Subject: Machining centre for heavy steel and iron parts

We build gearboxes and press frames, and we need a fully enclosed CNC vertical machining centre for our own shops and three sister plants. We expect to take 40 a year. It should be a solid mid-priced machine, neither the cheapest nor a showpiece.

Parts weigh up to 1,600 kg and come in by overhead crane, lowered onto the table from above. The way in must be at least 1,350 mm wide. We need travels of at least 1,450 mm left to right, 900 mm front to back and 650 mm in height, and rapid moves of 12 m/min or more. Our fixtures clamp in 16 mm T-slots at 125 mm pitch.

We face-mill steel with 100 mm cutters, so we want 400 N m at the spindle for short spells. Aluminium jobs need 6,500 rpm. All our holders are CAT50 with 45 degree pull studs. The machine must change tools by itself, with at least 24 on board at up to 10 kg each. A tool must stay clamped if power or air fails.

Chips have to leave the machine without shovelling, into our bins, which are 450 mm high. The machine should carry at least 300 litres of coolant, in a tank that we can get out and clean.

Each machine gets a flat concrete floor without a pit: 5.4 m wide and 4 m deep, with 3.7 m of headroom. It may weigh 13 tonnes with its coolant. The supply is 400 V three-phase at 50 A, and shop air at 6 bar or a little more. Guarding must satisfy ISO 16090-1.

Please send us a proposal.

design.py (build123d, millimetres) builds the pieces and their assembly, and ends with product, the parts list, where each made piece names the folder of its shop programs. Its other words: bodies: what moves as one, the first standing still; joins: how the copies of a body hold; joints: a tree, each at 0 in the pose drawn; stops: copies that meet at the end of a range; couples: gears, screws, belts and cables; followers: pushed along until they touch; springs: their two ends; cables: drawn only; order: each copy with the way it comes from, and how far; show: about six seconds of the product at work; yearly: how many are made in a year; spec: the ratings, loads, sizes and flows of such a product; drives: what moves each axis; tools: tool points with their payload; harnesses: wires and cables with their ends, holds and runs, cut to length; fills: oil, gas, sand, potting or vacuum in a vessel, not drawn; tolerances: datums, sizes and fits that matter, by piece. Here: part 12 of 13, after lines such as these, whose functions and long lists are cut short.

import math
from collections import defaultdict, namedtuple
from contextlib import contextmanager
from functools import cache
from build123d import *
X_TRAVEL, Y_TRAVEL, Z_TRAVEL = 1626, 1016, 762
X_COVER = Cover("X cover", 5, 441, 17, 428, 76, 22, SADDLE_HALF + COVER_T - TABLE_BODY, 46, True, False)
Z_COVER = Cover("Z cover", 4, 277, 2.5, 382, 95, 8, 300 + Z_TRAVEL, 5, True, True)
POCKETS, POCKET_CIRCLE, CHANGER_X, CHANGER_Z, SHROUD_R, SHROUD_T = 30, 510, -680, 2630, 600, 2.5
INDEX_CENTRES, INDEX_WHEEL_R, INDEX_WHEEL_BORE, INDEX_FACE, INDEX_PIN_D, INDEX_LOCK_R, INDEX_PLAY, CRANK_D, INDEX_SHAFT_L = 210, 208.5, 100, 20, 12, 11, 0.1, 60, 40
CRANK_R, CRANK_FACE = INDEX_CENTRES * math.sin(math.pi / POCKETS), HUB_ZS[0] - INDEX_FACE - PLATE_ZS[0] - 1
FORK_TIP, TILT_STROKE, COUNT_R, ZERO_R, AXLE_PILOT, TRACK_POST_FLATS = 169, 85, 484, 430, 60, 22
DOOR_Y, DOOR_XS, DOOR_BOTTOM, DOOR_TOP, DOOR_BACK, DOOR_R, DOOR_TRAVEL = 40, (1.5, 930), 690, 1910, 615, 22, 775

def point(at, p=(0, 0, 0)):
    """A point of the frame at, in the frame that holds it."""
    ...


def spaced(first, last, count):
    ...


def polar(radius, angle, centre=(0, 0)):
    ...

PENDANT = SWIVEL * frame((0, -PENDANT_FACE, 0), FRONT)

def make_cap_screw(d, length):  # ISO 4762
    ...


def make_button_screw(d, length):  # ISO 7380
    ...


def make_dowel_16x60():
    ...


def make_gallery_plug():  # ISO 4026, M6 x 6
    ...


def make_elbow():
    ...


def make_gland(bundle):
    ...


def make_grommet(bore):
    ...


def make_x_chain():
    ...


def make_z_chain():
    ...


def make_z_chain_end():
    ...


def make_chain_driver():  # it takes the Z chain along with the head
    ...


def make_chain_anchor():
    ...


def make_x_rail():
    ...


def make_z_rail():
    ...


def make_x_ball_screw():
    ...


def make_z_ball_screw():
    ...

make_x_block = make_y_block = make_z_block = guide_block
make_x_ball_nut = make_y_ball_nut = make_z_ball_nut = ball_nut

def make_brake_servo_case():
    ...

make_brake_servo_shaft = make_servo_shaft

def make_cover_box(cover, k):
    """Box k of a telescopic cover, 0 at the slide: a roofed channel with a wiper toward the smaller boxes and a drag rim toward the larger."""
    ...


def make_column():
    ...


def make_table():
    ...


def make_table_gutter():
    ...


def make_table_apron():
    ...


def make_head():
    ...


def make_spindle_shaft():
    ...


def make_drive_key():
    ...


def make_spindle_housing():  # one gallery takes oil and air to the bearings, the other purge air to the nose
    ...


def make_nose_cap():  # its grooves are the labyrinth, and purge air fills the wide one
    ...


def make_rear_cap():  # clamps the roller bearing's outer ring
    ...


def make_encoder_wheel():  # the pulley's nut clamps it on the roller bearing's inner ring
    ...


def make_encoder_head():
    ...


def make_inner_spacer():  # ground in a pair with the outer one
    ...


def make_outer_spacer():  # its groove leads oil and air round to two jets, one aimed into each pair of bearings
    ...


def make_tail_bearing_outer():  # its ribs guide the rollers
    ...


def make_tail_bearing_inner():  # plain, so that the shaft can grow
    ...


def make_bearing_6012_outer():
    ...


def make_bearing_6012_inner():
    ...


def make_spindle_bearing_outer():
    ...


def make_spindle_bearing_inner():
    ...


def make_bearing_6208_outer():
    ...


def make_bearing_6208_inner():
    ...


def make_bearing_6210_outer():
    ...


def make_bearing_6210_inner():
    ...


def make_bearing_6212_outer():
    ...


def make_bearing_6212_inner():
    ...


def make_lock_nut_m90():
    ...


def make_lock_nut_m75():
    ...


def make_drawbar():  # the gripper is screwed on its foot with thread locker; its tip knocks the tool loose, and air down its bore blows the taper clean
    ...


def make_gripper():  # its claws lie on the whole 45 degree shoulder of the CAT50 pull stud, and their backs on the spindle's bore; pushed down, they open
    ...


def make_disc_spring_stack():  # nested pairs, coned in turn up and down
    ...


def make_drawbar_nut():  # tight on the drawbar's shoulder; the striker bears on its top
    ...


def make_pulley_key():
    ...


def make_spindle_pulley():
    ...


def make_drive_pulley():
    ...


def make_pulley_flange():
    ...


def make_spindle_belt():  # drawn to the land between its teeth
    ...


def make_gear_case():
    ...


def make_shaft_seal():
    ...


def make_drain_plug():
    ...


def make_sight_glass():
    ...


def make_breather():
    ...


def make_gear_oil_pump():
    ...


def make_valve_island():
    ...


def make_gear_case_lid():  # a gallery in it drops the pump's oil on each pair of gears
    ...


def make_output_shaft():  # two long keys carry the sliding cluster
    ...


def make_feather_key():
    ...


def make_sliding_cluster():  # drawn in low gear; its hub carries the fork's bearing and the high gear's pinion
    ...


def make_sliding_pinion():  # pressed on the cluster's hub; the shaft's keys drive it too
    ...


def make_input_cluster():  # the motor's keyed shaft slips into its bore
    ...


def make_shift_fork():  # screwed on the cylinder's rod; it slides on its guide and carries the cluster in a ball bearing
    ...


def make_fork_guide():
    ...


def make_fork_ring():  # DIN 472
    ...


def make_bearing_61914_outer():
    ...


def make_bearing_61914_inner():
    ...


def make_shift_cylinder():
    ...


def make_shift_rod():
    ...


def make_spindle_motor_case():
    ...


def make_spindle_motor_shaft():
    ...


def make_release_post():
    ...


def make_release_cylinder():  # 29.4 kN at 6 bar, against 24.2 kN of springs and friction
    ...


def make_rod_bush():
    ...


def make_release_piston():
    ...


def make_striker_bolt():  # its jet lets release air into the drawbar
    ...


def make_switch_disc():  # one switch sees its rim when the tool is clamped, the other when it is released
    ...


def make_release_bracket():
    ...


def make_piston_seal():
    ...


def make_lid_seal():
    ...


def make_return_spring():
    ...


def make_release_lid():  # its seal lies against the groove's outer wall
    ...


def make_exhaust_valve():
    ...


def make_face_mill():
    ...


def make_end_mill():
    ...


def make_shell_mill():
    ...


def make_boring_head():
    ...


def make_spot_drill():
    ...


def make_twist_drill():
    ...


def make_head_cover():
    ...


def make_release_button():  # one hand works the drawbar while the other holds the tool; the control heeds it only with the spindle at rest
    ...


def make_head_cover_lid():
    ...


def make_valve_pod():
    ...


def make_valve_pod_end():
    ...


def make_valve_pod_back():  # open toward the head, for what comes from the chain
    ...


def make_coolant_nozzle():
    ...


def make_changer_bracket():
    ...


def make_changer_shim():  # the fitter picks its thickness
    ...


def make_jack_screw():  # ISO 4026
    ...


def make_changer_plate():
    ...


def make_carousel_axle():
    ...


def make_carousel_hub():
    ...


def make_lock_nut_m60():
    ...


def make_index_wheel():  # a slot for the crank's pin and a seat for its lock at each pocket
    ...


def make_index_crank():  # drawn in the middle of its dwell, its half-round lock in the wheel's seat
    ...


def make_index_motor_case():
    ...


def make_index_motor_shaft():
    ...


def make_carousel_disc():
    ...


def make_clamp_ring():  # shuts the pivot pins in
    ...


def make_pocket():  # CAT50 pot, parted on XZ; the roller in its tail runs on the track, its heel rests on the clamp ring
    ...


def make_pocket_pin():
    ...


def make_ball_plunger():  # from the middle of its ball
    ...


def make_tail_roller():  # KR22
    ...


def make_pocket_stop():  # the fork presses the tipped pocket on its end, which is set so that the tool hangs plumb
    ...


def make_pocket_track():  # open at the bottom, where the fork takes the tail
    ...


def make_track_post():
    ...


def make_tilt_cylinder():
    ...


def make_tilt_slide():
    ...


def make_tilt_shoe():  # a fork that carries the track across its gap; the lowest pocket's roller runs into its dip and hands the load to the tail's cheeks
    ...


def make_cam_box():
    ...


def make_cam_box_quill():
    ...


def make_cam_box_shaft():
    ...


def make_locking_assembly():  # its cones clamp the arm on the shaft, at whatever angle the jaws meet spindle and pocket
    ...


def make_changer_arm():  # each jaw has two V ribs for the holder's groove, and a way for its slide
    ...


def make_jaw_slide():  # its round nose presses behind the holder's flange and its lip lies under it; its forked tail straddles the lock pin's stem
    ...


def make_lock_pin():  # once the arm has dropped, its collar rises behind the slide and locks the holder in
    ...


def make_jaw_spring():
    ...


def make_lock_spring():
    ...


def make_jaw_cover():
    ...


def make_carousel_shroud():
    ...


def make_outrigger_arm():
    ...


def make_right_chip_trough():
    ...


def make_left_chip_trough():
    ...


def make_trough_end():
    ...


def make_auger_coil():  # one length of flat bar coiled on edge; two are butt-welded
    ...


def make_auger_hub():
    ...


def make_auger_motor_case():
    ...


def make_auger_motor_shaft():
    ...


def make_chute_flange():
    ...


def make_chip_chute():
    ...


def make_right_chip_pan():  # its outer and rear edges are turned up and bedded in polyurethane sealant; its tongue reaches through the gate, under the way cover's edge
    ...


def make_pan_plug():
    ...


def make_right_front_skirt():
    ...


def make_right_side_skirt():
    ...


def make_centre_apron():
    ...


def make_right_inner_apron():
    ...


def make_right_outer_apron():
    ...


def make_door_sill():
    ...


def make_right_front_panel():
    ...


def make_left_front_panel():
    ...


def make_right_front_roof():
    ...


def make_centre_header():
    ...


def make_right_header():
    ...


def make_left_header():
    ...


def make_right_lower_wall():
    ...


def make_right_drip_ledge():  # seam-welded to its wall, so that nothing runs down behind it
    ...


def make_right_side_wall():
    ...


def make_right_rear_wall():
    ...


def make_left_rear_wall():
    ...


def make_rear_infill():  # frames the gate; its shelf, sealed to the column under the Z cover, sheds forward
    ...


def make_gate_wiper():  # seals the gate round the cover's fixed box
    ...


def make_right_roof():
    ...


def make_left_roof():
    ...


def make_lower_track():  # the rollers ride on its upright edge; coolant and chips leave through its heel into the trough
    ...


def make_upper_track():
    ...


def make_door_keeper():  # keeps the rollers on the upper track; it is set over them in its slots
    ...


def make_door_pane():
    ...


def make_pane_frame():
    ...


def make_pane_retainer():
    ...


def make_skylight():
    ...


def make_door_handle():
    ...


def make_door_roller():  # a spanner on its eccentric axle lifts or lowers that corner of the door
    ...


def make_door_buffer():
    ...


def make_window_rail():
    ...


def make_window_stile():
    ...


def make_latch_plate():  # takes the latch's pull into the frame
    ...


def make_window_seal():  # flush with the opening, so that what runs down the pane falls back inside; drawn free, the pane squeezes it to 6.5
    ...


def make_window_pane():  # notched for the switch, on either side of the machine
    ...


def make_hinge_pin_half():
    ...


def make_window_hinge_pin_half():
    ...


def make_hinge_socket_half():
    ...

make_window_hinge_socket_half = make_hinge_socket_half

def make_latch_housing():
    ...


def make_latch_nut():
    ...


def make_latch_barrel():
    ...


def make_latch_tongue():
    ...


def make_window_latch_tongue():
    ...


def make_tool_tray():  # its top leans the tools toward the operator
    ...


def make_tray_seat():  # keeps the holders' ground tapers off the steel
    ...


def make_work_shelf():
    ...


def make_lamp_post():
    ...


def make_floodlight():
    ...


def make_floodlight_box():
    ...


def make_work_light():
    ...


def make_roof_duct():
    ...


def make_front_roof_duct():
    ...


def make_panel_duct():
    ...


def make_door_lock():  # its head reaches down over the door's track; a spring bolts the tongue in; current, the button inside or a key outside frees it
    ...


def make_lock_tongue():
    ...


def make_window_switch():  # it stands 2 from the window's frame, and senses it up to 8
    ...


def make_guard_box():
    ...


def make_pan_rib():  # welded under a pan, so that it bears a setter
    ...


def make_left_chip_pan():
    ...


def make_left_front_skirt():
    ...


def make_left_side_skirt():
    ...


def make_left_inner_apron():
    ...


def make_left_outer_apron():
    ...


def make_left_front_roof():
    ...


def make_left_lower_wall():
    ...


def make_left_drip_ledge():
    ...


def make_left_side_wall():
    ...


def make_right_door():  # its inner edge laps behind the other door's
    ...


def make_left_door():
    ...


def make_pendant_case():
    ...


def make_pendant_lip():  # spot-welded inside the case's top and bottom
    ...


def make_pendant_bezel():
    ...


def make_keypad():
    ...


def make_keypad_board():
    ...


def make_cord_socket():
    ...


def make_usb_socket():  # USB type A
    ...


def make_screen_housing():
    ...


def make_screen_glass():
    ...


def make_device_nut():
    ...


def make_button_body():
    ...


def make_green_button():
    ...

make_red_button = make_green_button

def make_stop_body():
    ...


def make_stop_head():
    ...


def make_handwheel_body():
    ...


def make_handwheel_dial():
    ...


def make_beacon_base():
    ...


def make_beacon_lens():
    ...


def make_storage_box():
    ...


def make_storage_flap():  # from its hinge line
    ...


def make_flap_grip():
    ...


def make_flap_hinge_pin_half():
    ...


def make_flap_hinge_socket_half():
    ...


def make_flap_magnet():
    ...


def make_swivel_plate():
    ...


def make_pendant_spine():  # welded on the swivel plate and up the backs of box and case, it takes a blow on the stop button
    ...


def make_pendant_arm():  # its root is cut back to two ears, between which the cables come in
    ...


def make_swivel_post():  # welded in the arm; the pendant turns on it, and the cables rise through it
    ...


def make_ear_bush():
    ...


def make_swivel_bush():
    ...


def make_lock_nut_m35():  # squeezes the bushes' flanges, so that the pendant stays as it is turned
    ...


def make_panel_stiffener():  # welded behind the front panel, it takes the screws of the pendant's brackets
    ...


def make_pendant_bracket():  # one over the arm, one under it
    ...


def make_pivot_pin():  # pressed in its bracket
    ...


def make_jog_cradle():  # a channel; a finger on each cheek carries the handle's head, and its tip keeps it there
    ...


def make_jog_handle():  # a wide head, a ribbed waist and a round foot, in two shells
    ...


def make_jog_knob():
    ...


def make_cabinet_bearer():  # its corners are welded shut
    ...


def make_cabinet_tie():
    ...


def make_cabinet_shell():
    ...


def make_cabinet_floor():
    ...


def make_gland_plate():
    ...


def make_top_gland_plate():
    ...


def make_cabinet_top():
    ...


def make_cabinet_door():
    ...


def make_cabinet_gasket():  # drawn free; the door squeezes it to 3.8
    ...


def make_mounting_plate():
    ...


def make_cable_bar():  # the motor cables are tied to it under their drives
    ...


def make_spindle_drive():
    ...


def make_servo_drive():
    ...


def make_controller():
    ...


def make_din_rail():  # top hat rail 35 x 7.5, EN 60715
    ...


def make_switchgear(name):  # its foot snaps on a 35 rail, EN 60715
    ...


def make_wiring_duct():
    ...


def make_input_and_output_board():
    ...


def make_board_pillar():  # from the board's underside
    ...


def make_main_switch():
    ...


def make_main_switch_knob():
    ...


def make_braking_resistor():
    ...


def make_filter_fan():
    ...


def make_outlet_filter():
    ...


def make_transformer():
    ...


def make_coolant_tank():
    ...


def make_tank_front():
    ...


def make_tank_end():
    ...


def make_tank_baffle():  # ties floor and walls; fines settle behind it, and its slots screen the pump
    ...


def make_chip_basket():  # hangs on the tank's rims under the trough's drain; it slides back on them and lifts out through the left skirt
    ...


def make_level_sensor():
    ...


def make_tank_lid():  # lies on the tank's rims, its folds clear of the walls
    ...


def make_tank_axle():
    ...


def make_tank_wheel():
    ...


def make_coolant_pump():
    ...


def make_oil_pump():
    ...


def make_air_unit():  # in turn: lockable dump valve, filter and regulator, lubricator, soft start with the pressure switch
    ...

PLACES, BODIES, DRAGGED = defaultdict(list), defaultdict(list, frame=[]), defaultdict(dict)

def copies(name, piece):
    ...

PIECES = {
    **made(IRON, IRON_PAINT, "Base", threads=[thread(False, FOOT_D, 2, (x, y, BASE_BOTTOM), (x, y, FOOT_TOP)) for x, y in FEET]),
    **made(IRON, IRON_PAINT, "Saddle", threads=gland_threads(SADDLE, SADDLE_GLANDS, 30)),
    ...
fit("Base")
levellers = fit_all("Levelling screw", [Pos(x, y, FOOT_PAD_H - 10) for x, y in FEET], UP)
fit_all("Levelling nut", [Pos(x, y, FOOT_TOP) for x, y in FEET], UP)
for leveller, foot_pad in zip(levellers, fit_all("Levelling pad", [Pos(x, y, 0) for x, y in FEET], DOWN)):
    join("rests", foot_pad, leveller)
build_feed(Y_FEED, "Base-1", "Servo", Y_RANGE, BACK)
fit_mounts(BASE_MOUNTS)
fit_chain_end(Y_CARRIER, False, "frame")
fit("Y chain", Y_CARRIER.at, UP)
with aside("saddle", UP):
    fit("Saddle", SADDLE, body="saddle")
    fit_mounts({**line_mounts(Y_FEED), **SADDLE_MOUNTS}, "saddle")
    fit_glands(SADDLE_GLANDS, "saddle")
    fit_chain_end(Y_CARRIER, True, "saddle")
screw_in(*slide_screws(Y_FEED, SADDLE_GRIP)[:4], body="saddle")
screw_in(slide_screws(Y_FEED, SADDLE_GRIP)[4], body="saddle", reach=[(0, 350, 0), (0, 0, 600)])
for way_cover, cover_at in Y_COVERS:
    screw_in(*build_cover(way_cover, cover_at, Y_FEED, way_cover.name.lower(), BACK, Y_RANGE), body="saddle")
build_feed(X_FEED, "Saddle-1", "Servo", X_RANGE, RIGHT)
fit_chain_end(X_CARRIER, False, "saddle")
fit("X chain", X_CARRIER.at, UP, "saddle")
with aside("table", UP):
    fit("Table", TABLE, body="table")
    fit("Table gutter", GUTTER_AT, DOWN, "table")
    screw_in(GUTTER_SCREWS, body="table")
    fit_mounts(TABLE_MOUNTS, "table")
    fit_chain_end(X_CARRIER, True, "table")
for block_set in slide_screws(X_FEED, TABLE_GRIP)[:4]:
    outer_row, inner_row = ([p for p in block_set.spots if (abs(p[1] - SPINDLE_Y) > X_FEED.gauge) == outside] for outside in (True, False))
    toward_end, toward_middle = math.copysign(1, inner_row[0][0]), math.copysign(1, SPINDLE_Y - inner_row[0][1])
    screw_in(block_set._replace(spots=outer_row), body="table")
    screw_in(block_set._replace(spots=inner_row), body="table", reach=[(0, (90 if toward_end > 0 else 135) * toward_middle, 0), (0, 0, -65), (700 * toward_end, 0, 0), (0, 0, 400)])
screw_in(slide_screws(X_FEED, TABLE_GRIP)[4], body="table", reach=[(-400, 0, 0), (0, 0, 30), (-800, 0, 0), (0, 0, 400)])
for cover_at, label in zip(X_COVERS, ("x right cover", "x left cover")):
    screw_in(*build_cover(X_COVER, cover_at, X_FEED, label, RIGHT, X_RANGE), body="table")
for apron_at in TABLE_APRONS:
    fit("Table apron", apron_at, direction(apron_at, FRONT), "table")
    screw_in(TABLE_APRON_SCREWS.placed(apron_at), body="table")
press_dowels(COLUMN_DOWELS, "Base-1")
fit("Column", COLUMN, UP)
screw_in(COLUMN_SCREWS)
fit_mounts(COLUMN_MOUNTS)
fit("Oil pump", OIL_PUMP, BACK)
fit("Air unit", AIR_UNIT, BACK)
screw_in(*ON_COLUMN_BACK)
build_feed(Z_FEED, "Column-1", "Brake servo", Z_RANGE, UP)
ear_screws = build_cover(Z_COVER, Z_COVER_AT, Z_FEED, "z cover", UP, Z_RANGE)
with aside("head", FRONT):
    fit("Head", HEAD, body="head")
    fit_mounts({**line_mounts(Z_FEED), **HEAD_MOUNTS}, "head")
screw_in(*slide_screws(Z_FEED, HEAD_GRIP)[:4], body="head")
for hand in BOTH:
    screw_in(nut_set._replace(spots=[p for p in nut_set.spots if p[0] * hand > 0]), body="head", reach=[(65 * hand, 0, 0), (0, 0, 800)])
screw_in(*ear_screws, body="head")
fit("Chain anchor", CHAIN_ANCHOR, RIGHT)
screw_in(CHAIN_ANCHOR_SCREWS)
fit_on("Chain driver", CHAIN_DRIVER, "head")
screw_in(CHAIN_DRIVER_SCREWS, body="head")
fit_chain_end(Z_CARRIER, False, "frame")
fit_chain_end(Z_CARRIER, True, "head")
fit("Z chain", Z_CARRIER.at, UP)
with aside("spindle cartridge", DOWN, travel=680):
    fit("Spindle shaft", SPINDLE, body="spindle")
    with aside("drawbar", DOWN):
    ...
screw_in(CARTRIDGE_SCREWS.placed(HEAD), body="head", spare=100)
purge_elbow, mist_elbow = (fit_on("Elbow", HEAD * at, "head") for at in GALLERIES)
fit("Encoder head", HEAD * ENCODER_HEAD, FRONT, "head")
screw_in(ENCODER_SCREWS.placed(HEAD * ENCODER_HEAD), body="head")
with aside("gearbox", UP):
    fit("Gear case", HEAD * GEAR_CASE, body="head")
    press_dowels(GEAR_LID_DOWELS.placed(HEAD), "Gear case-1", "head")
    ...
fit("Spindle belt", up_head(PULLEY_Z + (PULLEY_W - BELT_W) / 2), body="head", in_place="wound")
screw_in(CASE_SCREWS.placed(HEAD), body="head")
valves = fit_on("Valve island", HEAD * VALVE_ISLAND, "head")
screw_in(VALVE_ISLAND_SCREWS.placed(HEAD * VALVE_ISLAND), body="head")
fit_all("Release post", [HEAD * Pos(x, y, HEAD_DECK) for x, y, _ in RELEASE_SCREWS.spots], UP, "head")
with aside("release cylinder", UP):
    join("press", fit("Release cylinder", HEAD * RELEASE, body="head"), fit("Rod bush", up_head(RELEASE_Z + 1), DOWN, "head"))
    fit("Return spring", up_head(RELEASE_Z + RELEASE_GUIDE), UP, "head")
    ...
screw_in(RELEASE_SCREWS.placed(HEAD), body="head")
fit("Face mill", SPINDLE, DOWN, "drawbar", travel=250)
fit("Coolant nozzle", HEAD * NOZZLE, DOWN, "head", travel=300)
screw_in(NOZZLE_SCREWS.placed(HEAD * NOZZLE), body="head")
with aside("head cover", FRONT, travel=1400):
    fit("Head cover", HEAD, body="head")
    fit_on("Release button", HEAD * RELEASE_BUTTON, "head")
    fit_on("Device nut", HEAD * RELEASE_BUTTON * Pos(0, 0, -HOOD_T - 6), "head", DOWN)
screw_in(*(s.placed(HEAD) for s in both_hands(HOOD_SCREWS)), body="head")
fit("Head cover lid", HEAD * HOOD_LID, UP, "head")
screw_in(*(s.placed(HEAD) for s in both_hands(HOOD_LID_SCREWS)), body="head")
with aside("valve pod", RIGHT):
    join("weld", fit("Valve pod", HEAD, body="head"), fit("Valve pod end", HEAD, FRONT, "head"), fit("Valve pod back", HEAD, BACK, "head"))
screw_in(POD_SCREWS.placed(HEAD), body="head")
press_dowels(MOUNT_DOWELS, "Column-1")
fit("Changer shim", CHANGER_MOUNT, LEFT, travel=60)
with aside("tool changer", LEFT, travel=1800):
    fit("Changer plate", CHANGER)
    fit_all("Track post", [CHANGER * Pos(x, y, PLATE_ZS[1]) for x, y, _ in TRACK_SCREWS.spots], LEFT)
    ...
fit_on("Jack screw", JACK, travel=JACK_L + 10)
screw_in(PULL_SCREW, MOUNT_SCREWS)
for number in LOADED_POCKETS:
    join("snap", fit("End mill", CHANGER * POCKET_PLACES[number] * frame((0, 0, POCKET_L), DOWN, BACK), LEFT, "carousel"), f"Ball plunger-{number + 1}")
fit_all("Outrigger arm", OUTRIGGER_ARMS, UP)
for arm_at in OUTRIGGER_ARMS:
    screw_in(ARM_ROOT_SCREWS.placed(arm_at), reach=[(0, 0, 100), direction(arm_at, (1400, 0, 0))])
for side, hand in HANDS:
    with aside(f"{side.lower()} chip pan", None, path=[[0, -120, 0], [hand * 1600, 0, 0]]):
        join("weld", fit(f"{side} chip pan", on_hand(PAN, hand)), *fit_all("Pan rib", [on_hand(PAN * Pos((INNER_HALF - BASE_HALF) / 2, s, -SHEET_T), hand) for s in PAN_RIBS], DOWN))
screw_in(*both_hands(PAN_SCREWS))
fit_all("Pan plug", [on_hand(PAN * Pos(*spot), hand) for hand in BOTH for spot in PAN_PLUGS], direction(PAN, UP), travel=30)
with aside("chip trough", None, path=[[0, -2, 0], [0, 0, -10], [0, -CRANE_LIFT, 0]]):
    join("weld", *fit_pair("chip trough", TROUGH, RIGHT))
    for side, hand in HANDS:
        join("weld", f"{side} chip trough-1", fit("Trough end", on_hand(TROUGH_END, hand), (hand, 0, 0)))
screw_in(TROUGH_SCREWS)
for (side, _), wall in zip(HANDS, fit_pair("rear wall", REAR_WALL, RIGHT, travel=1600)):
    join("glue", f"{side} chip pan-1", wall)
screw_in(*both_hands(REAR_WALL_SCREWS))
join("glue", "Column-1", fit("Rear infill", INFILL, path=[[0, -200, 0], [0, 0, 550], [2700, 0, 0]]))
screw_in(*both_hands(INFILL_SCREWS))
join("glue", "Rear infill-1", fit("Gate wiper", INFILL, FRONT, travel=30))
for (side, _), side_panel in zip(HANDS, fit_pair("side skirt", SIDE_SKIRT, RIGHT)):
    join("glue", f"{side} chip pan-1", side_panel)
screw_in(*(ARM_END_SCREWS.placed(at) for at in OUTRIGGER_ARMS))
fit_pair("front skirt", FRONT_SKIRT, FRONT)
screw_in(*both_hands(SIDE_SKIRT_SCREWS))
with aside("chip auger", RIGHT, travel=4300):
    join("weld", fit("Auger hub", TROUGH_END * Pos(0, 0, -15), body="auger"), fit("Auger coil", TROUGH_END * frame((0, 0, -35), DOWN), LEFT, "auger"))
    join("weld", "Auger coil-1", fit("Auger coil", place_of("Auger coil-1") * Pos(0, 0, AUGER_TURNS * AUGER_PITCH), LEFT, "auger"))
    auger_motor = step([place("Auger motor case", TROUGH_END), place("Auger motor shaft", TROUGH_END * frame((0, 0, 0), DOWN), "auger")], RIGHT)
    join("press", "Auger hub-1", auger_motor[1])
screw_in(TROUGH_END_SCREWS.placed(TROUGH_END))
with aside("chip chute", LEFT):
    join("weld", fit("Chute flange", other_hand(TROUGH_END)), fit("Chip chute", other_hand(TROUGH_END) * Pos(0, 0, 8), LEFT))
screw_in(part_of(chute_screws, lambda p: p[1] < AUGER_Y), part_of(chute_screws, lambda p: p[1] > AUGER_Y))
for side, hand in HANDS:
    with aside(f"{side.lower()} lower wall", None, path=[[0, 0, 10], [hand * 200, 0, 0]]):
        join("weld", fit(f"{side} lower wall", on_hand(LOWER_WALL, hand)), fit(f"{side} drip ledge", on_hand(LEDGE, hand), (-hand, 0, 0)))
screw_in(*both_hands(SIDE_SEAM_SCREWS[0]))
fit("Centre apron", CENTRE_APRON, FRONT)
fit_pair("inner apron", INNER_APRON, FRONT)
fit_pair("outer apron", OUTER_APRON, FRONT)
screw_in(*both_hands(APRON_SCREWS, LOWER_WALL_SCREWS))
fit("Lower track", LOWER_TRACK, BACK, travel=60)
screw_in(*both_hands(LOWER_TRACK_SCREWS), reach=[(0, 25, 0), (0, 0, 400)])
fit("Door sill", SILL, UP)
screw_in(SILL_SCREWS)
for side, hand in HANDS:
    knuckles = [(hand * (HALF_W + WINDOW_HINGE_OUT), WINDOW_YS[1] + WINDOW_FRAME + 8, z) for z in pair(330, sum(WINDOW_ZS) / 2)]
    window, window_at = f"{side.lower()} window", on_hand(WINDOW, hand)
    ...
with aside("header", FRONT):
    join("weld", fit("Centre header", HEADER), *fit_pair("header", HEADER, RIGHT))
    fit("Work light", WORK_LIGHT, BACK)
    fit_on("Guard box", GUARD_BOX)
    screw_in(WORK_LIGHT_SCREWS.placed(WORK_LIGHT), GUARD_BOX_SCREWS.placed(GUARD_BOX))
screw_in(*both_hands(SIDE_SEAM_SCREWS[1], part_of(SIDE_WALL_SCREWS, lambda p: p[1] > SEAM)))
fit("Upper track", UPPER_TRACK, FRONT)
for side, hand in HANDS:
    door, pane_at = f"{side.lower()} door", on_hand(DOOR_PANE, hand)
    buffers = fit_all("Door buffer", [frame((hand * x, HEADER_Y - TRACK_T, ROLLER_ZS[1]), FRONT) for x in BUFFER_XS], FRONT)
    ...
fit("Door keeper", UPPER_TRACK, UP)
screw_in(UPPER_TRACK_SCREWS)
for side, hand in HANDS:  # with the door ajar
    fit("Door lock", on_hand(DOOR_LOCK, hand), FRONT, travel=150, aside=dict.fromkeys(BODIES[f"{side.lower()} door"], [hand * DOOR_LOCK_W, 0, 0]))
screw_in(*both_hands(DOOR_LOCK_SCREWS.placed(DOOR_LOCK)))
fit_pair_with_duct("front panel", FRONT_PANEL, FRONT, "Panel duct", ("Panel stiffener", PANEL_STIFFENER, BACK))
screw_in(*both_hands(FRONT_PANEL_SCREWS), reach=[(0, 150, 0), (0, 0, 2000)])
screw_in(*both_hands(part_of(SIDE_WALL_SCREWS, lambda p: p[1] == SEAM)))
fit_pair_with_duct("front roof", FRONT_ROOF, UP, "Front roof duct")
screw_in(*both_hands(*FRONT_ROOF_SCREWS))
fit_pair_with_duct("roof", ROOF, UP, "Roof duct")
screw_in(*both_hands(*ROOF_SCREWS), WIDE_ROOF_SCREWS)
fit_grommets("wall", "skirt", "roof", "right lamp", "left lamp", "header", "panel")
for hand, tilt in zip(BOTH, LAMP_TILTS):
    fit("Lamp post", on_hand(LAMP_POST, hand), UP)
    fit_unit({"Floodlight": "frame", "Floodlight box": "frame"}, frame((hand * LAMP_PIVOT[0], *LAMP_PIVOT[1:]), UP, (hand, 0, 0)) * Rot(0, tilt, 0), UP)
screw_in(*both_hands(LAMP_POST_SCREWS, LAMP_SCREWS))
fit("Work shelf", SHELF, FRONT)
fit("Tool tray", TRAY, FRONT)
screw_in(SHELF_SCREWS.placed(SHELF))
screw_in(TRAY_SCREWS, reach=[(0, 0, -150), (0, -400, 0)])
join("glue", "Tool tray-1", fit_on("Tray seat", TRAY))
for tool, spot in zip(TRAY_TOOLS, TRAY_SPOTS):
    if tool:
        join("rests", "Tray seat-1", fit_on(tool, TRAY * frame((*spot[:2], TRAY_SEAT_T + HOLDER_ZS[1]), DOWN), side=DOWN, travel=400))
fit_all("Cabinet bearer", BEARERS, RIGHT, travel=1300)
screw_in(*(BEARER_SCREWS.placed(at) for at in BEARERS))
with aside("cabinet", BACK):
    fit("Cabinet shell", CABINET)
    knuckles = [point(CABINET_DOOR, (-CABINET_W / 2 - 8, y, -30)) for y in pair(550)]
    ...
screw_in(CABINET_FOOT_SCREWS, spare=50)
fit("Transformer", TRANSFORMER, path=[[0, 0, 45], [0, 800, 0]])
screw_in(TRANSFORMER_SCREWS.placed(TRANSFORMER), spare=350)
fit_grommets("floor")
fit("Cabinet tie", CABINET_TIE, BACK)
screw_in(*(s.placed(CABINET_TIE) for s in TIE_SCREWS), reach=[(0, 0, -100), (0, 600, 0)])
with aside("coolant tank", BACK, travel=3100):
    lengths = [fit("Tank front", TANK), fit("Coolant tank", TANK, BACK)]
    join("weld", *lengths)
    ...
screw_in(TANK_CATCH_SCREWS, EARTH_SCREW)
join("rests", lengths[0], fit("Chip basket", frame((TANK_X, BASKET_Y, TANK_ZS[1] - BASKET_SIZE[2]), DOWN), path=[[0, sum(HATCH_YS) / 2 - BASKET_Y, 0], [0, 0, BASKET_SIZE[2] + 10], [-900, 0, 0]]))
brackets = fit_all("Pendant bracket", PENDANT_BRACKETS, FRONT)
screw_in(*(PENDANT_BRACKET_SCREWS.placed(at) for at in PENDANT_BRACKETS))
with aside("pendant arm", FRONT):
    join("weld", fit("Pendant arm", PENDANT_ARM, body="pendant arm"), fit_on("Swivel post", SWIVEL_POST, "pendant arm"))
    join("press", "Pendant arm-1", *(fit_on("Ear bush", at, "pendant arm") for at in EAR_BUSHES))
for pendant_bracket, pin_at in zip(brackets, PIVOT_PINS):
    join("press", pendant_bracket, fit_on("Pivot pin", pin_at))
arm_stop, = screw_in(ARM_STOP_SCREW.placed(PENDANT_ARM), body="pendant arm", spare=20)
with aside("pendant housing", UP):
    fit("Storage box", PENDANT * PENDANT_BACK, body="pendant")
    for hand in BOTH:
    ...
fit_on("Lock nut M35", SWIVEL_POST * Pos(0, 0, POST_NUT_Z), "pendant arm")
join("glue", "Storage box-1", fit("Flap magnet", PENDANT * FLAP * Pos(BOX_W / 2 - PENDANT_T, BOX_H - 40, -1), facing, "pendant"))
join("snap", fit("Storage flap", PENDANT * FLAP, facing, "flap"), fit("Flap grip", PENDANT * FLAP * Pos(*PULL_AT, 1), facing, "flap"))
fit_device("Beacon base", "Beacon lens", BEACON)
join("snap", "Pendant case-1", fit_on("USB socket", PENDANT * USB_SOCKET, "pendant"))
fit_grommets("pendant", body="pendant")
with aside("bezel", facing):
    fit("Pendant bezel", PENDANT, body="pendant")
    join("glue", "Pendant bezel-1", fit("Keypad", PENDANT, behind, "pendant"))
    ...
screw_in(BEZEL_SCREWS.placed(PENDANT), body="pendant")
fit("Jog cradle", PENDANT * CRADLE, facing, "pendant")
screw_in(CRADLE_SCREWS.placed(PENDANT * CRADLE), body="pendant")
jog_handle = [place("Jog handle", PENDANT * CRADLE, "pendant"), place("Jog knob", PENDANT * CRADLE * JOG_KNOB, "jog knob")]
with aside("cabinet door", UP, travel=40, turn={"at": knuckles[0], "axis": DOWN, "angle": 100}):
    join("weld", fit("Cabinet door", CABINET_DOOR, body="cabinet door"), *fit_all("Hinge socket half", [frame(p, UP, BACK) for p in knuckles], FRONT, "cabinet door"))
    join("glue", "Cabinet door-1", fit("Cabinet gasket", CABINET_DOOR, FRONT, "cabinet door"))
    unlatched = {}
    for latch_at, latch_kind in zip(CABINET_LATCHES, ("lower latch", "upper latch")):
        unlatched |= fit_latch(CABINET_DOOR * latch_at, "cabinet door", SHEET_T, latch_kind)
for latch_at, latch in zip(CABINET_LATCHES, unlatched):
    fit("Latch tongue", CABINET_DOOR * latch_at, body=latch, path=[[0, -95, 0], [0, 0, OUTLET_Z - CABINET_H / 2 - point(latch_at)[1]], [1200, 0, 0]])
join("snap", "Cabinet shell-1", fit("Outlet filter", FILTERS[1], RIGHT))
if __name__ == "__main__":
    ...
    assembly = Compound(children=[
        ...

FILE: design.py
        *copies("X rail", make_x_rail()),  # X rail
        *copies("X block", make_x_block()),  # X block
        *copies("X ball screw", make_x_ball_screw()),  # X ball screw
        *copies("X ball nut", make_x_ball_nut()),  # X ball nut
        *copies("X chain", make_x_chain()),  # X chain
        *copies("Table", make_table()),  # Table
        *copies("Table gutter", make_table_gutter()),  # Table gutter
        *copies("X cover box 1", make_cover_box(X_COVER, 0)),  # X cover box 1
        *copies("X cover box 2", make_cover_box(X_COVER, 1)),  # X cover box 2
        *copies("X cover box 3", make_cover_box(X_COVER, 2)),  # X cover box 3
        *copies("X cover box 4", make_cover_box(X_COVER, 3)),  # X cover box 4
        *copies("X cover box 5", make_cover_box(X_COVER, 4)),  # X cover box 5
        *copies("Table apron", make_table_apron()),  # Table apron
        *copies("Dowel 16x60", make_dowel_16x60()),  # Dowel 16x60
        *copies("Column", make_column()),  # Column
        *copies("Cap screw M24x100", make_cap_screw(24, 100)),  # Cap screw M24x100
        *copies("Oil pump", make_oil_pump()),  # Oil pump
        *copies("Air unit", make_air_unit()),  # Air unit
        *copies("Z rail", make_z_rail()),  # Z rail
        *copies("Z block", make_z_block()),  # Z block
        *copies("Z ball screw", make_z_ball_screw()),  # Z ball screw
        *copies("Z ball nut", make_z_ball_nut()),  # Z ball nut
        *copies("Brake servo case", make_brake_servo_case()),  # Brake servo case
        *copies("Brake servo shaft", make_brake_servo_shaft()),  # Brake servo shaft
        *copies("Z cover box 1", make_cover_box(Z_COVER, 0)),  # Z cover box 1
        *copies("Z cover box 2", make_cover_box(Z_COVER, 1)),  # Z cover box 2
        *copies("Z cover box 3", make_cover_box(Z_COVER, 2)),  # Z cover box 3
        *copies("Z cover box 4", make_cover_box(Z_COVER, 3)),  # Z cover box 4
        *copies("Head", make_head()),  # Head
        *copies("Cap screw M12x60", make_cap_screw(12, 60)),  # Cap screw M12x60
        *copies("Chain anchor", make_chain_anchor()),  # Chain anchor
        *copies("Cap screw M8x20", make_cap_screw(8, 20)),  # Cap screw M8x20
        *copies("Chain driver", make_chain_driver()),  # Chain driver
        *copies("Z chain end", make_z_chain_end()),  # Z chain end
        *copies("Z chain", make_z_chain()),  # Z chain
        *copies("Spindle shaft", make_spindle_shaft()),  # Spindle shaft
        *copies("Drawbar", make_drawbar()),  # Drawbar
        *copies("Gripper", make_gripper()),  # Gripper
        *copies("Disc spring stack", make_disc_spring_stack()),  # Disc spring stack
        *copies("Drawbar nut", make_drawbar_nut()),  # Drawbar nut
        *copies("Drive key", make_drive_key()),  # Drive key
        *copies("Cap screw M10x25", make_cap_screw(10, 25)),  # Cap screw M10x25
        *copies("Nose cap", make_nose_cap()),  # Nose cap
        *copies("Spindle bearing outer", make_spindle_bearing_outer()),  # Spindle bearing outer
        *copies("Spindle bearing inner", make_spindle_bearing_inner()),  # Spindle bearing inner
        *copies("Inner spacer", make_inner_spacer()),  # Inner spacer
        *copies("Outer spacer", make_outer_spacer()),  # Outer spacer
        *copies("Lock nut M90", make_lock_nut_m90()),  # Lock nut M90
        *copies("Spindle housing", make_spindle_housing()),  # Spindle housing
        *copies("Cap screw M8x30", make_cap_screw(8, 30)),  # Cap screw M8x30
        *copies("Gallery plug", make_gallery_plug()),  # Gallery plug
        *copies("Tail bearing outer", make_tail_bearing_outer()),  # Tail bearing outer
        *copies("Tail bearing inner", make_tail_bearing_inner()),  # Tail bearing inner
        *copies("Rear cap", make_rear_cap()),  # Rear cap
        *copies("Cap screw M6x20", make_cap_screw(6, 20)),  # Cap screw M6x20
        *copies("Encoder wheel", make_encoder_wheel()),  # Encoder wheel
        *copies("Pulley key", make_pulley_key()),  # Pulley key
        *copies("Spindle pulley", make_spindle_pulley()),  # Spindle pulley
        *copies("Lock nut M75", make_lock_nut_m75()),  # Lock nut M75
        *copies("Elbow", make_elbow()),  # Elbow
        *copies("Encoder head", make_encoder_head()),  # Encoder head
        *copies("Gear case", make_gear_case()),  # Gear case
        *copies("Fork guide", make_fork_guide()),  # Fork guide
        *copies("Bearing 6210 outer", make_bearing_6210_outer()),  # Bearing 6210 outer
        *copies("Bearing 6210 inner", make_bearing_6210_inner()),  # Bearing 6210 inner
        *copies("Bearing 6208 outer", make_bearing_6208_outer()),  # Bearing 6208 outer
        *copies("Bearing 6208 inner", make_bearing_6208_inner()),  # Bearing 6208 inner
        *copies("Output shaft", make_output_shaft()),  # Output shaft
        *copies("Feather key", make_feather_key()),  # Feather key
        *copies("Sliding cluster", make_sliding_cluster()),  # Sliding cluster
        *copies("Shift fork", make_shift_fork()),  # Shift fork
        *copies("Bearing 61914 outer", make_bearing_61914_outer()),  # Bearing 61914 outer
        *copies("Bearing 61914 inner", make_bearing_61914_inner()),  # Bearing 61914 inner
        *copies("Fork ring", make_fork_ring()),  # Fork ring
        *copies("Sliding pinion", make_sliding_pinion()),  # Sliding pinion
        *copies("Input cluster", make_input_cluster()),  # Input cluster
        *copies("Bearing 6012 outer", make_bearing_6012_outer()),  # Bearing 6012 outer
        *copies("Bearing 6012 inner", make_bearing_6012_inner()),  # Bearing 6012 inner
        *copies("Gear case lid", make_gear_case_lid()),  # Gear case lid
        *copies("Cap screw M8x40", make_cap_screw(8, 40)),  # Cap screw M8x40
        *copies("Shift cylinder", make_shift_cylinder()),  # Shift cylinder
        *copies("Shift rod", make_shift_rod()),  # Shift rod
        *copies("Spindle motor case", make_spindle_motor_case()),  # Spindle motor case
        *copies("Spindle motor shaft", make_spindle_motor_shaft()),  # Spindle motor shaft
        *copies("Drain plug", make_drain_plug()),  # Drain plug
        *copies("Sight glass", make_sight_glass()),  # Sight glass
        *copies("Breather", make_breather()),  # Breather
        *copies("Gear oil pump", make_gear_oil_pump()),  # Gear oil pump
        *copies("Shaft seal", make_shaft_seal()),  # Shaft seal
        *copies("Pulley flange", make_pulley_flange()),  # Pulley flange
        *copies("Drive pulley", make_drive_pulley()),  # Drive pulley
        *copies("Spindle belt", make_spindle_belt()),  # Spindle belt
        *copies("Valve island", make_valve_island()),  # Valve island
        *copies("Release post", make_release_post()),  # Release post
        *copies("Release cylinder", make_release_cylinder()),  # Release cylinder
        *copies("Rod bush", make_rod_bush()),  # Rod bush
        *copies("Return spring", make_return_spring()),  # Return spring
        *copies("Release piston", make_release_piston()),  # Release piston
        *copies("Piston seal", make_piston_seal()),  # Piston seal
        *copies("Switch disc", make_switch_disc()),  # Switch disc
        *copies("Striker bolt", make_striker_bolt()),  # Striker bolt
        *copies("Release lid", make_release_lid()),  # Release lid
        *copies("Lid seal", make_lid_seal()),  # Lid seal
        *copies("Exhaust valve", make_exhaust_valve()),  # Exhaust valve
        *copies("Release bracket", make_release_bracket()),  # Release bracket
        *copies("Tray seat", make_tray_seat()),  # Tray seat
        *copies("Shell mill", make_shell_mill()),  # Shell mill
        *copies("Boring head", make_boring_head()),  # Boring head
        *copies("Spot drill", make_spot_drill()),  # Spot drill
        *copies("Twist drill", make_twist_drill()),  # Twist drill
        *copies("Face mill", make_face_mill()),  # Face mill
        *copies("Coolant nozzle", make_coolant_nozzle()),  # Coolant nozzle
        *copies("Head cover", make_head_cover()),  # Head cover
        *copies("Release button", make_release_button()),  # Release button
        *copies("Device nut", make_device_nut()),  # Device nut
        *copies("Head cover lid", make_head_cover_lid()),  # Head cover lid
        *copies("Button screw M5x10", make_button_screw(5, 10)),  # Button screw M5x10
        *copies("Valve pod", make_valve_pod()),  # Valve pod
        *copies("Valve pod end", make_valve_pod_end()),  # Valve pod end
        *copies("Valve pod back", make_valve_pod_back()),  # Valve pod back
        *copies("Changer shim", make_changer_shim()),  # Changer shim
        *copies("Changer plate", make_changer_plate()),  # Changer plate
        *copies("Track post", make_track_post()),  # Track post
        *copies("Carousel axle", make_carousel_axle()),  # Carousel axle
        *copies("Changer bracket", make_changer_bracket()),  # Changer bracket
        *copies("Cap screw M16x90", make_cap_screw(16, 90)),  # Cap screw M16x90
        *copies("Cap screw M16x70", make_cap_screw(16, 70)),  # Cap screw M16x70
        *copies("Tilt cylinder", make_tilt_cylinder()),  # Tilt cylinder
        *copies("Tilt slide", make_tilt_slide()),  # Tilt slide
        *copies("Tilt shoe", make_tilt_shoe()),  # Tilt shoe
        *copies("Cap screw M10x40", make_cap_screw(10, 40)),  # Cap screw M10x40
        *copies("Cap screw M10x80", make_cap_screw(10, 80)),  # Cap screw M10x80
        *copies("Pocket stop", make_pocket_stop()),  # Pocket stop
        *copies("Index motor case", make_index_motor_case()),  # Index motor case
        *copies("Index motor shaft", make_index_motor_shaft()),  # Index motor shaft
        *copies("Index crank", make_index_crank()),  # Index crank
        *copies("Pocket track", make_pocket_track()),  # Pocket track
        *copies("Carousel hub", make_carousel_hub()),  # Carousel hub
        *copies("Bearing 6212 outer", make_bearing_6212_outer()),  # Bearing 6212 outer
        *copies("Bearing 6212 inner", make_bearing_6212_inner()),  # Bearing 6212 inner
        *copies("Index wheel", make_index_wheel()),  # Index wheel
        *copies("Cap screw M10x30", make_cap_screw(10, 30)),  # Cap screw M10x30
        *copies("Lock nut M60", make_lock_nut_m60()),  # Lock nut M60
        *copies("Carousel disc", make_carousel_disc()),  # Carousel disc
        *copies("Clamp ring", make_clamp_ring()),  # Clamp ring
        *copies("Pocket", make_pocket()),  # Pocket
        *copies("Pocket pin", make_pocket_pin()),  # Pocket pin
        *copies("Ball plunger", make_ball_plunger()),  # Ball plunger
        *copies("Tail roller", make_tail_roller()),  # Tail roller
        *copies("Cam box", make_cam_box()),  # Cam box
        *copies("Cam box quill", make_cam_box_quill()),  # Cam box quill
        *copies("Cam box shaft", make_cam_box_shaft()),  # Cam box shaft
        *copies("Changer arm", make_changer_arm()),  # Changer arm
        *copies("Lock spring", make_lock_spring()),  # Lock spring
        *copies("Lock pin", make_lock_pin()),  # Lock pin
        *copies("Jaw slide", make_jaw_slide()),  # Jaw slide
        *copies("Jaw spring", make_jaw_spring()),  # Jaw spring
        *copies("Jaw cover", make_jaw_cover()),  # Jaw cover
        *copies("Locking assembly", make_locking_assembly()),  # Locking assembly
        *copies("Carousel shroud", make_carousel_shroud()),  # Carousel shroud
        *copies("Jack screw", make_jack_screw()),  # Jack screw
        *copies("Cap screw M12x80", make_cap_screw(12, 80)),  # Cap screw M12x80
        *copies("Cap screw M16x60", make_cap_screw(16, 60)),  # Cap screw M16x60
        *copies("End mill", make_end_mill()),  # End mill
        *copies("Outrigger arm", make_outrigger_arm()),  # Outrigger arm
        *copies("Cap screw M16x35", make_cap_screw(16, 35)),  # Cap screw M16x35
        *copies("Right chip pan", make_right_chip_pan()),  # Right chip pan
        *copies("Pan rib", make_pan_rib()),  # Pan rib
        *copies("Left chip pan", make_left_chip_pan()),  # Left chip pan
        *copies("Pan plug", make_pan_plug()),  # Pan plug
        *copies("Right chip trough", make_right_chip_trough()),  # Right chip trough
        *copies("Left chip trough", make_left_chip_trough()),  # Left chip trough
        *copies("Trough end", make_trough_end()),  # Trough end
        *copies("Right rear wall", make_right_rear_wall()),  # Right rear wall
        *copies("Left rear wall", make_left_rear_wall()),  # Left rear wall
        *copies("Rear infill", make_rear_infill()),  # Rear infill
        *copies("Button screw M6x10", make_button_screw(6, 10)),  # Button screw M6x10
        *copies("Gate wiper", make_gate_wiper()),  # Gate wiper
        *copies("Right side skirt", make_right_side_skirt()),  # Right side skirt
        *copies("Left side skirt", make_left_side_skirt()),  # Left side skirt
        *copies("Button screw M8x12", make_button_screw(8, 12)),  # Button screw M8x12
        *copies("Right front skirt", make_right_front_skirt()),  # Right front skirt
        *copies("Left front skirt", make_left_front_skirt()),  # Left front skirt
        *copies("Auger hub", make_auger_hub()),  # Auger hub
        *copies("Auger coil", make_auger_coil()),  # Auger coil
        *copies("Auger motor case", make_auger_motor_case()),  # Auger motor case
        *copies("Auger motor shaft", make_auger_motor_shaft()),  # Auger motor shaft
        *copies("Chute flange", make_chute_flange()),  # Chute flange
        *copies("Chip chute", make_chip_chute()),  # Chip chute
        *copies("Right lower wall", make_right_lower_wall()),  # Right lower wall
        *copies("Right drip ledge", make_right_drip_ledge()),  # Right drip ledge
        *copies("Left lower wall", make_left_lower_wall()),  # Left lower wall
        *copies("Left drip ledge", make_left_drip_ledge()),  # Left drip ledge
        *copies("Centre apron", make_centre_apron()),  # Centre apron
        *copies("Right inner apron", make_right_inner_apron()),  # Right inner apron
        *copies("Left inner apron", make_left_inner_apron()),  # Left inner apron
        *copies("Right outer apron", make_right_outer_apron()),  # Right outer apron
        *copies("Left outer apron", make_left_outer_apron()),  # Left outer apron
        *copies("Lower track", make_lower_track()),  # Lower track
        *copies("Door sill", make_door_sill()),  # Door sill
        *copies("Right side wall", make_right_side_wall()),  # Right side wall
        *copies("Window hinge pin half", make_window_hinge_pin_half()),  # Window hinge pin half
        *copies("Window seal", make_window_seal()),  # Window seal
        *copies("Window rail", make_window_rail()),  # Window rail
        *copies("Window stile", make_window_stile()),  # Window stile
        *copies("Window hinge socket half", make_window_hinge_socket_half()),  # Window hinge socket half
        *copies("Latch plate", make_latch_plate()),  # Latch plate
        *copies("Window pane", make_window_pane()),  # Window pane
        *copies("Latch housing", make_latch_housing()),  # Latch housing
        *copies("Latch barrel", make_latch_barrel()),  # Latch barrel
        *copies("Latch nut", make_latch_nut()),  # Latch nut
        *copies("Window latch tongue", make_window_latch_tongue()),  # Window latch tongue
        *copies("Window switch", make_window_switch()),  # Window switch
        *copies("Left side wall", make_left_side_wall()),  # Left side wall
        *copies("Centre header", make_centre_header()),  # Centre header
        *copies("Right header", make_right_header()),  # Right header
        *copies("Left header", make_left_header()),  # Left header
        *copies("Work light", make_work_light()),  # Work light
        *copies("Guard box", make_guard_box()),  # Guard box
        *copies("Button screw M5x8", make_button_screw(5, 8)),  # Button screw M5x8
        *copies("Upper track", make_upper_track()),  # Upper track
        *copies("Door buffer", make_door_buffer()),  # Door buffer
        *copies("Right door", make_right_door()),  # Right door
        *copies("Pane frame", make_pane_frame()),  # Pane frame
        *copies("Lock tongue", make_lock_tongue()),  # Lock tongue
        *copies("Door pane", make_door_pane()),  # Door pane
        *copies("Pane retainer", make_pane_retainer()),  # Pane retainer
        *copies("Skylight", make_skylight()),  # Skylight
        *copies("Door handle", make_door_handle()),  # Door handle
        *copies("Door roller", make_door_roller()),  # Door roller
        *copies("Button screw M8x16", make_button_screw(8, 16)),  # Button screw M8x16
        *copies("Left door", make_left_door()),  # Left door
        *copies("Door keeper", make_door_keeper()),  # Door keeper
        *copies("Door lock", make_door_lock()),  # Door lock
        *copies("Right front panel", make_right_front_panel()),  # Right front panel
        *copies("Panel duct", make_panel_duct()),  # Panel duct
        *copies("Left front panel", make_left_front_panel()),  # Left front panel
        *copies("Right front roof", make_right_front_roof()),  # Right front roof
        *copies("Front roof duct", make_front_roof_duct()),  # Front roof duct
        *copies("Left front roof", make_left_front_roof()),  # Left front roof
        *copies("Right roof", make_right_roof()),  # Right roof
        *copies("Roof duct", make_roof_duct()),  # Roof duct
        *copies("Left roof", make_left_roof()),  # Left roof
        *copies("Grommet 8", make_grommet(8)),  # Grommet 8
        *copies("Grommet 19", make_grommet(19)),  # Grommet 19
        *copies("Grommet 6", make_grommet(6)),  # Grommet 6
        *copies("Grommet 14", make_grommet(14)),  # Grommet 14
        *copies("Lamp post", make_lamp_post()),  # Lamp post
        *copies("Floodlight", make_floodlight()),  # Floodlight
        *copies("Floodlight box", make_floodlight_box()),  # Floodlight box
        *copies("Cap screw M10x16", make_cap_screw(10, 16)),  # Cap screw M10x16
        *copies("Work shelf", make_work_shelf()),  # Work shelf
        *copies("Tool tray", make_tool_tray()),  # Tool tray
        *copies("Cabinet bearer", make_cabinet_bearer()),  # Cabinet bearer
        *copies("Cap screw M12x25", make_cap_screw(12, 25)),  # Cap screw M12x25
        *copies("Cabinet shell", make_cabinet_shell()),  # Cabinet shell
        *copies("Hinge pin half", make_hinge_pin_half()),  # Hinge pin half
        *copies("Gland plate", make_gland_plate()),  # Gland plate
        *copies("Cabinet floor", make_cabinet_floor()),  # Cabinet floor
        *copies("Cabinet top", make_cabinet_top()),  # Cabinet top
        *copies("Top gland plate", make_top_gland_plate()),  # Top gland plate
        *copies("Gland 19", make_gland(19)),  # Gland 19
        *copies("Gland 24", make_gland(24)),  # Gland 24
        *copies("Gland 14", make_gland(14)),  # Gland 14
        *copies("Gland 10", make_gland(10)),  # Gland 10
        *copies("Mounting plate", make_mounting_plate()),  # Mounting plate
        *copies("DIN rail", make_din_rail()),  # DIN rail
        *copies("Wiring duct", make_wiring_duct()),  # Wiring duct
        *copies("Power supply", make_switchgear("Power supply")),  # Power supply
        *copies("Safety relay", make_switchgear("Safety relay")),  # Safety relay
        *copies("Motor starter", make_switchgear("Motor starter")),  # Motor starter
        *copies("Control breaker", make_switchgear("Control breaker")),  # Control breaker
        *copies("Motor breaker", make_switchgear("Motor breaker")),  # Motor breaker
        *copies("Earth block", make_switchgear("Earth block")),  # Earth block
        *copies("Contactor", make_switchgear("Contactor")),  # Contactor
        *copies("Board pillar", make_board_pillar()),  # Board pillar
        *copies("Input and output board", make_input_and_output_board()),  # Input and output board
        *copies("Spindle drive", make_spindle_drive()),  # Spindle drive
        *copies("Servo drive", make_servo_drive()),  # Servo drive
        *copies("Controller", make_controller()),  # Controller
        *copies("Cable bar", make_cable_bar()),  # Cable bar
        *copies("Main switch", make_main_switch()),  # Main switch
        *copies("Main switch knob", make_main_switch_knob()),  # Main switch knob
        *copies("Braking resistor", make_braking_resistor()),  # Braking resistor
        *copies("Button screw M4x8", make_button_screw(4, 8)),  # Button screw M4x8
        *copies("Filter fan", make_filter_fan()),  # Filter fan
        *copies("Transformer", make_transformer()),  # Transformer
        *copies("Cabinet tie", make_cabinet_tie()),  # Cabinet tie
        *copies("Tank front", make_tank_front()),  # Tank front
        *copies("Coolant tank", make_coolant_tank()),  # Coolant tank
        *copies("Tank baffle", make_tank_baffle()),  # Tank baffle
        *copies("Tank end", make_tank_end()),  # Tank end
        *copies("Tank axle", make_tank_axle()),  # Tank axle
        *copies("Tank wheel", make_tank_wheel()),  # Tank wheel
        *copies("Tank lid", make_tank_lid()),  # Tank lid
        *copies("Coolant pump", make_coolant_pump()),  # Coolant pump
        *copies("Level sensor", make_level_sensor()),  # Level sensor
        *copies("Chip basket", make_chip_basket()),  # Chip basket
        *copies("Pendant bracket", make_pendant_bracket()),  # Pendant bracket
        *copies("Pendant arm", make_pendant_arm()),  # Pendant arm
        *copies("Pivot pin", make_pivot_pin()),  # Pivot pin
        *copies("Swivel post", make_swivel_post()),  # Swivel post
        *copies("Ear bush", make_ear_bush()),  # Ear bush
        *copies("Swivel bush", make_swivel_bush()),  # Swivel bush
        *copies("Lock nut M35", make_lock_nut_m35()),  # Lock nut M35
        *copies("Panel stiffener", make_panel_stiffener()),  # Panel stiffener
        *copies("Cap screw M8x10", make_cap_screw(8, 10)),  # Cap screw M8x10

        *copies("Storage box", make_storage_box()),  # Storage box
        *copies("Flap hinge pin half", make_flap_hinge_pin_half()),  # Flap hinge pin half
        *copies("Flap hinge socket half", make_flap_hinge_socket_half()),  # Flap hinge socket half
        *copies("Swivel plate", make_swivel_plate()),  # Swivel plate
        *copies("Pendant case", make_pendant_case()),  # Pendant case
        *copies("Pendant lip", make_pendant_lip()),  # Pendant lip
        *copies("Pendant spine", make_pendant_spine()),  # Pendant spine
        *copies("Cord socket", make_cord_socket()),  # Cord socket
        *copies("Flap magnet", make_flap_magnet()),  # Flap magnet
        *copies("Storage flap", make_storage_flap()),  # Storage flap
        *copies("Flap grip", make_flap_grip()),  # Flap grip
        *copies("Beacon base", make_beacon_base()),  # Beacon base
        *copies("Beacon lens", make_beacon_lens()),  # Beacon lens
        *copies("USB socket", make_usb_socket()),  # USB socket
        *copies("Pendant bezel", make_pendant_bezel()),  # Pendant bezel
        *copies("Keypad", make_keypad()),  # Keypad
        *copies("Keypad board", make_keypad_board()),  # Keypad board
        *copies("Screen housing", make_screen_housing()),  # Screen housing
        *copies("Screen glass", make_screen_glass()),  # Screen glass
        *copies("Button body", make_button_body()),  # Button body
        *copies("Green button", make_green_button()),  # Green button
        *copies("Red button", make_red_button()),  # Red button
        *copies("Stop body", make_stop_body()),  # Stop body
        *copies("Stop head", make_stop_head()),  # Stop head
        *copies("Handwheel body", make_handwheel_body()),  # Handwheel body
        *copies("Handwheel dial", make_handwheel_dial()),  # Handwheel dial
        *copies("Jog cradle", make_jog_cradle()),  # Jog cradle
        *copies("Jog handle", make_jog_handle()),  # Jog handle
        *copies("Jog knob", make_jog_knob()),  # Jog knob
        *copies("Cabinet door", make_cabinet_door()),  # Cabinet door
        *copies("Hinge socket half", make_hinge_socket_half()),  # Hinge socket half
        *copies("Cabinet gasket", make_cabinet_gasket()),  # Cabinet gasket
        *copies("Latch tongue", make_latch_tongue()),  # Latch tongue
        *copies("Outlet filter", make_outlet_filter()),  # Outlet filter
    ])


def coiled_cord(path, across, pitch):
    """Points of a helix about a path in the pendant's plane, four to a turn."""
    spine = Edge.make_spline([Vector(p) for p in path])
    count = 4 * round(spine.length / pitch)
    coil = []
    for k in range(1, count - 5):
        along, (sideways, out) = spine.tangent_at(k / count), polar(across / 2, 90 * k)
        coil.append(spine.position_at(k / count) + Vector(-along.Y * sideways, along.X * sideways, out))
    return [["pendant", list(point(PENDANT, tuple(p)))] for p in (path[0], *coil, path[-1])]


def scene(seconds, moves, **how):
    boxes = {box: to * share for name, to in moves.items() for box, share in DRAGGED[name].items()}
    return {"move": {**moves, **boxes}, "seconds": seconds, **how}


def indexed(turn):
    """How far the carousel has come while the crank's pin is in its slot."""
    along, across = polar(CRANK_R, turn)
    return 180 / POCKETS - math.degrees(math.atan2(across, INDEX_CENTRES + along))


INDEXING = [scene(0.04, {"index crank": turn, "carousel": indexed(turn)}, steady=True) for turn in spaced(90 + 180 / POCKETS, 270 - 180 / POCKETS, 15)]
SHOW = [
    scene(1, {"right door": DOOR_TRAVEL, "left door": DOOR_TRAVEL, "pendant arm": 90, "y axis": -Y_TRAVEL / 2}),
    scene(1.5, {"x axis": -X_TRAVEL / 2, "y axis": -300, "z axis": -600, "spindle": 720, "pendant": 60}),
    scene(2, {"x axis": X_TRAVEL / 2, "spindle": 2160, "chip auger": 180}, steady=True),
    scene(1.5, {"x axis": 0, "y axis": Y_TRAVEL / 2, "spindle": 3240, "chip auger": 360}, steady=True),
    *INDEXING, *INDEXING[-2::-1],
    scene(0.3, {"index crank": 0}),
    scene(1, {"y axis": 0, "z axis": 0, "pocket cylinder": TILT_STROKE, "pendant": 0}),
    scene(0.5, {"arm swing": 90}),
    scene(0.5, {"arm swing": 0}),
    scene(1, {"pocket cylinder": 0, "right door": 0, "left door": 0, "pendant arm": 0})]

product = {
    "name": "CNC vertical machining centre",
    "yearly": 40,
    "pieces": PIECES,
    "bodies": dict(BODIES),
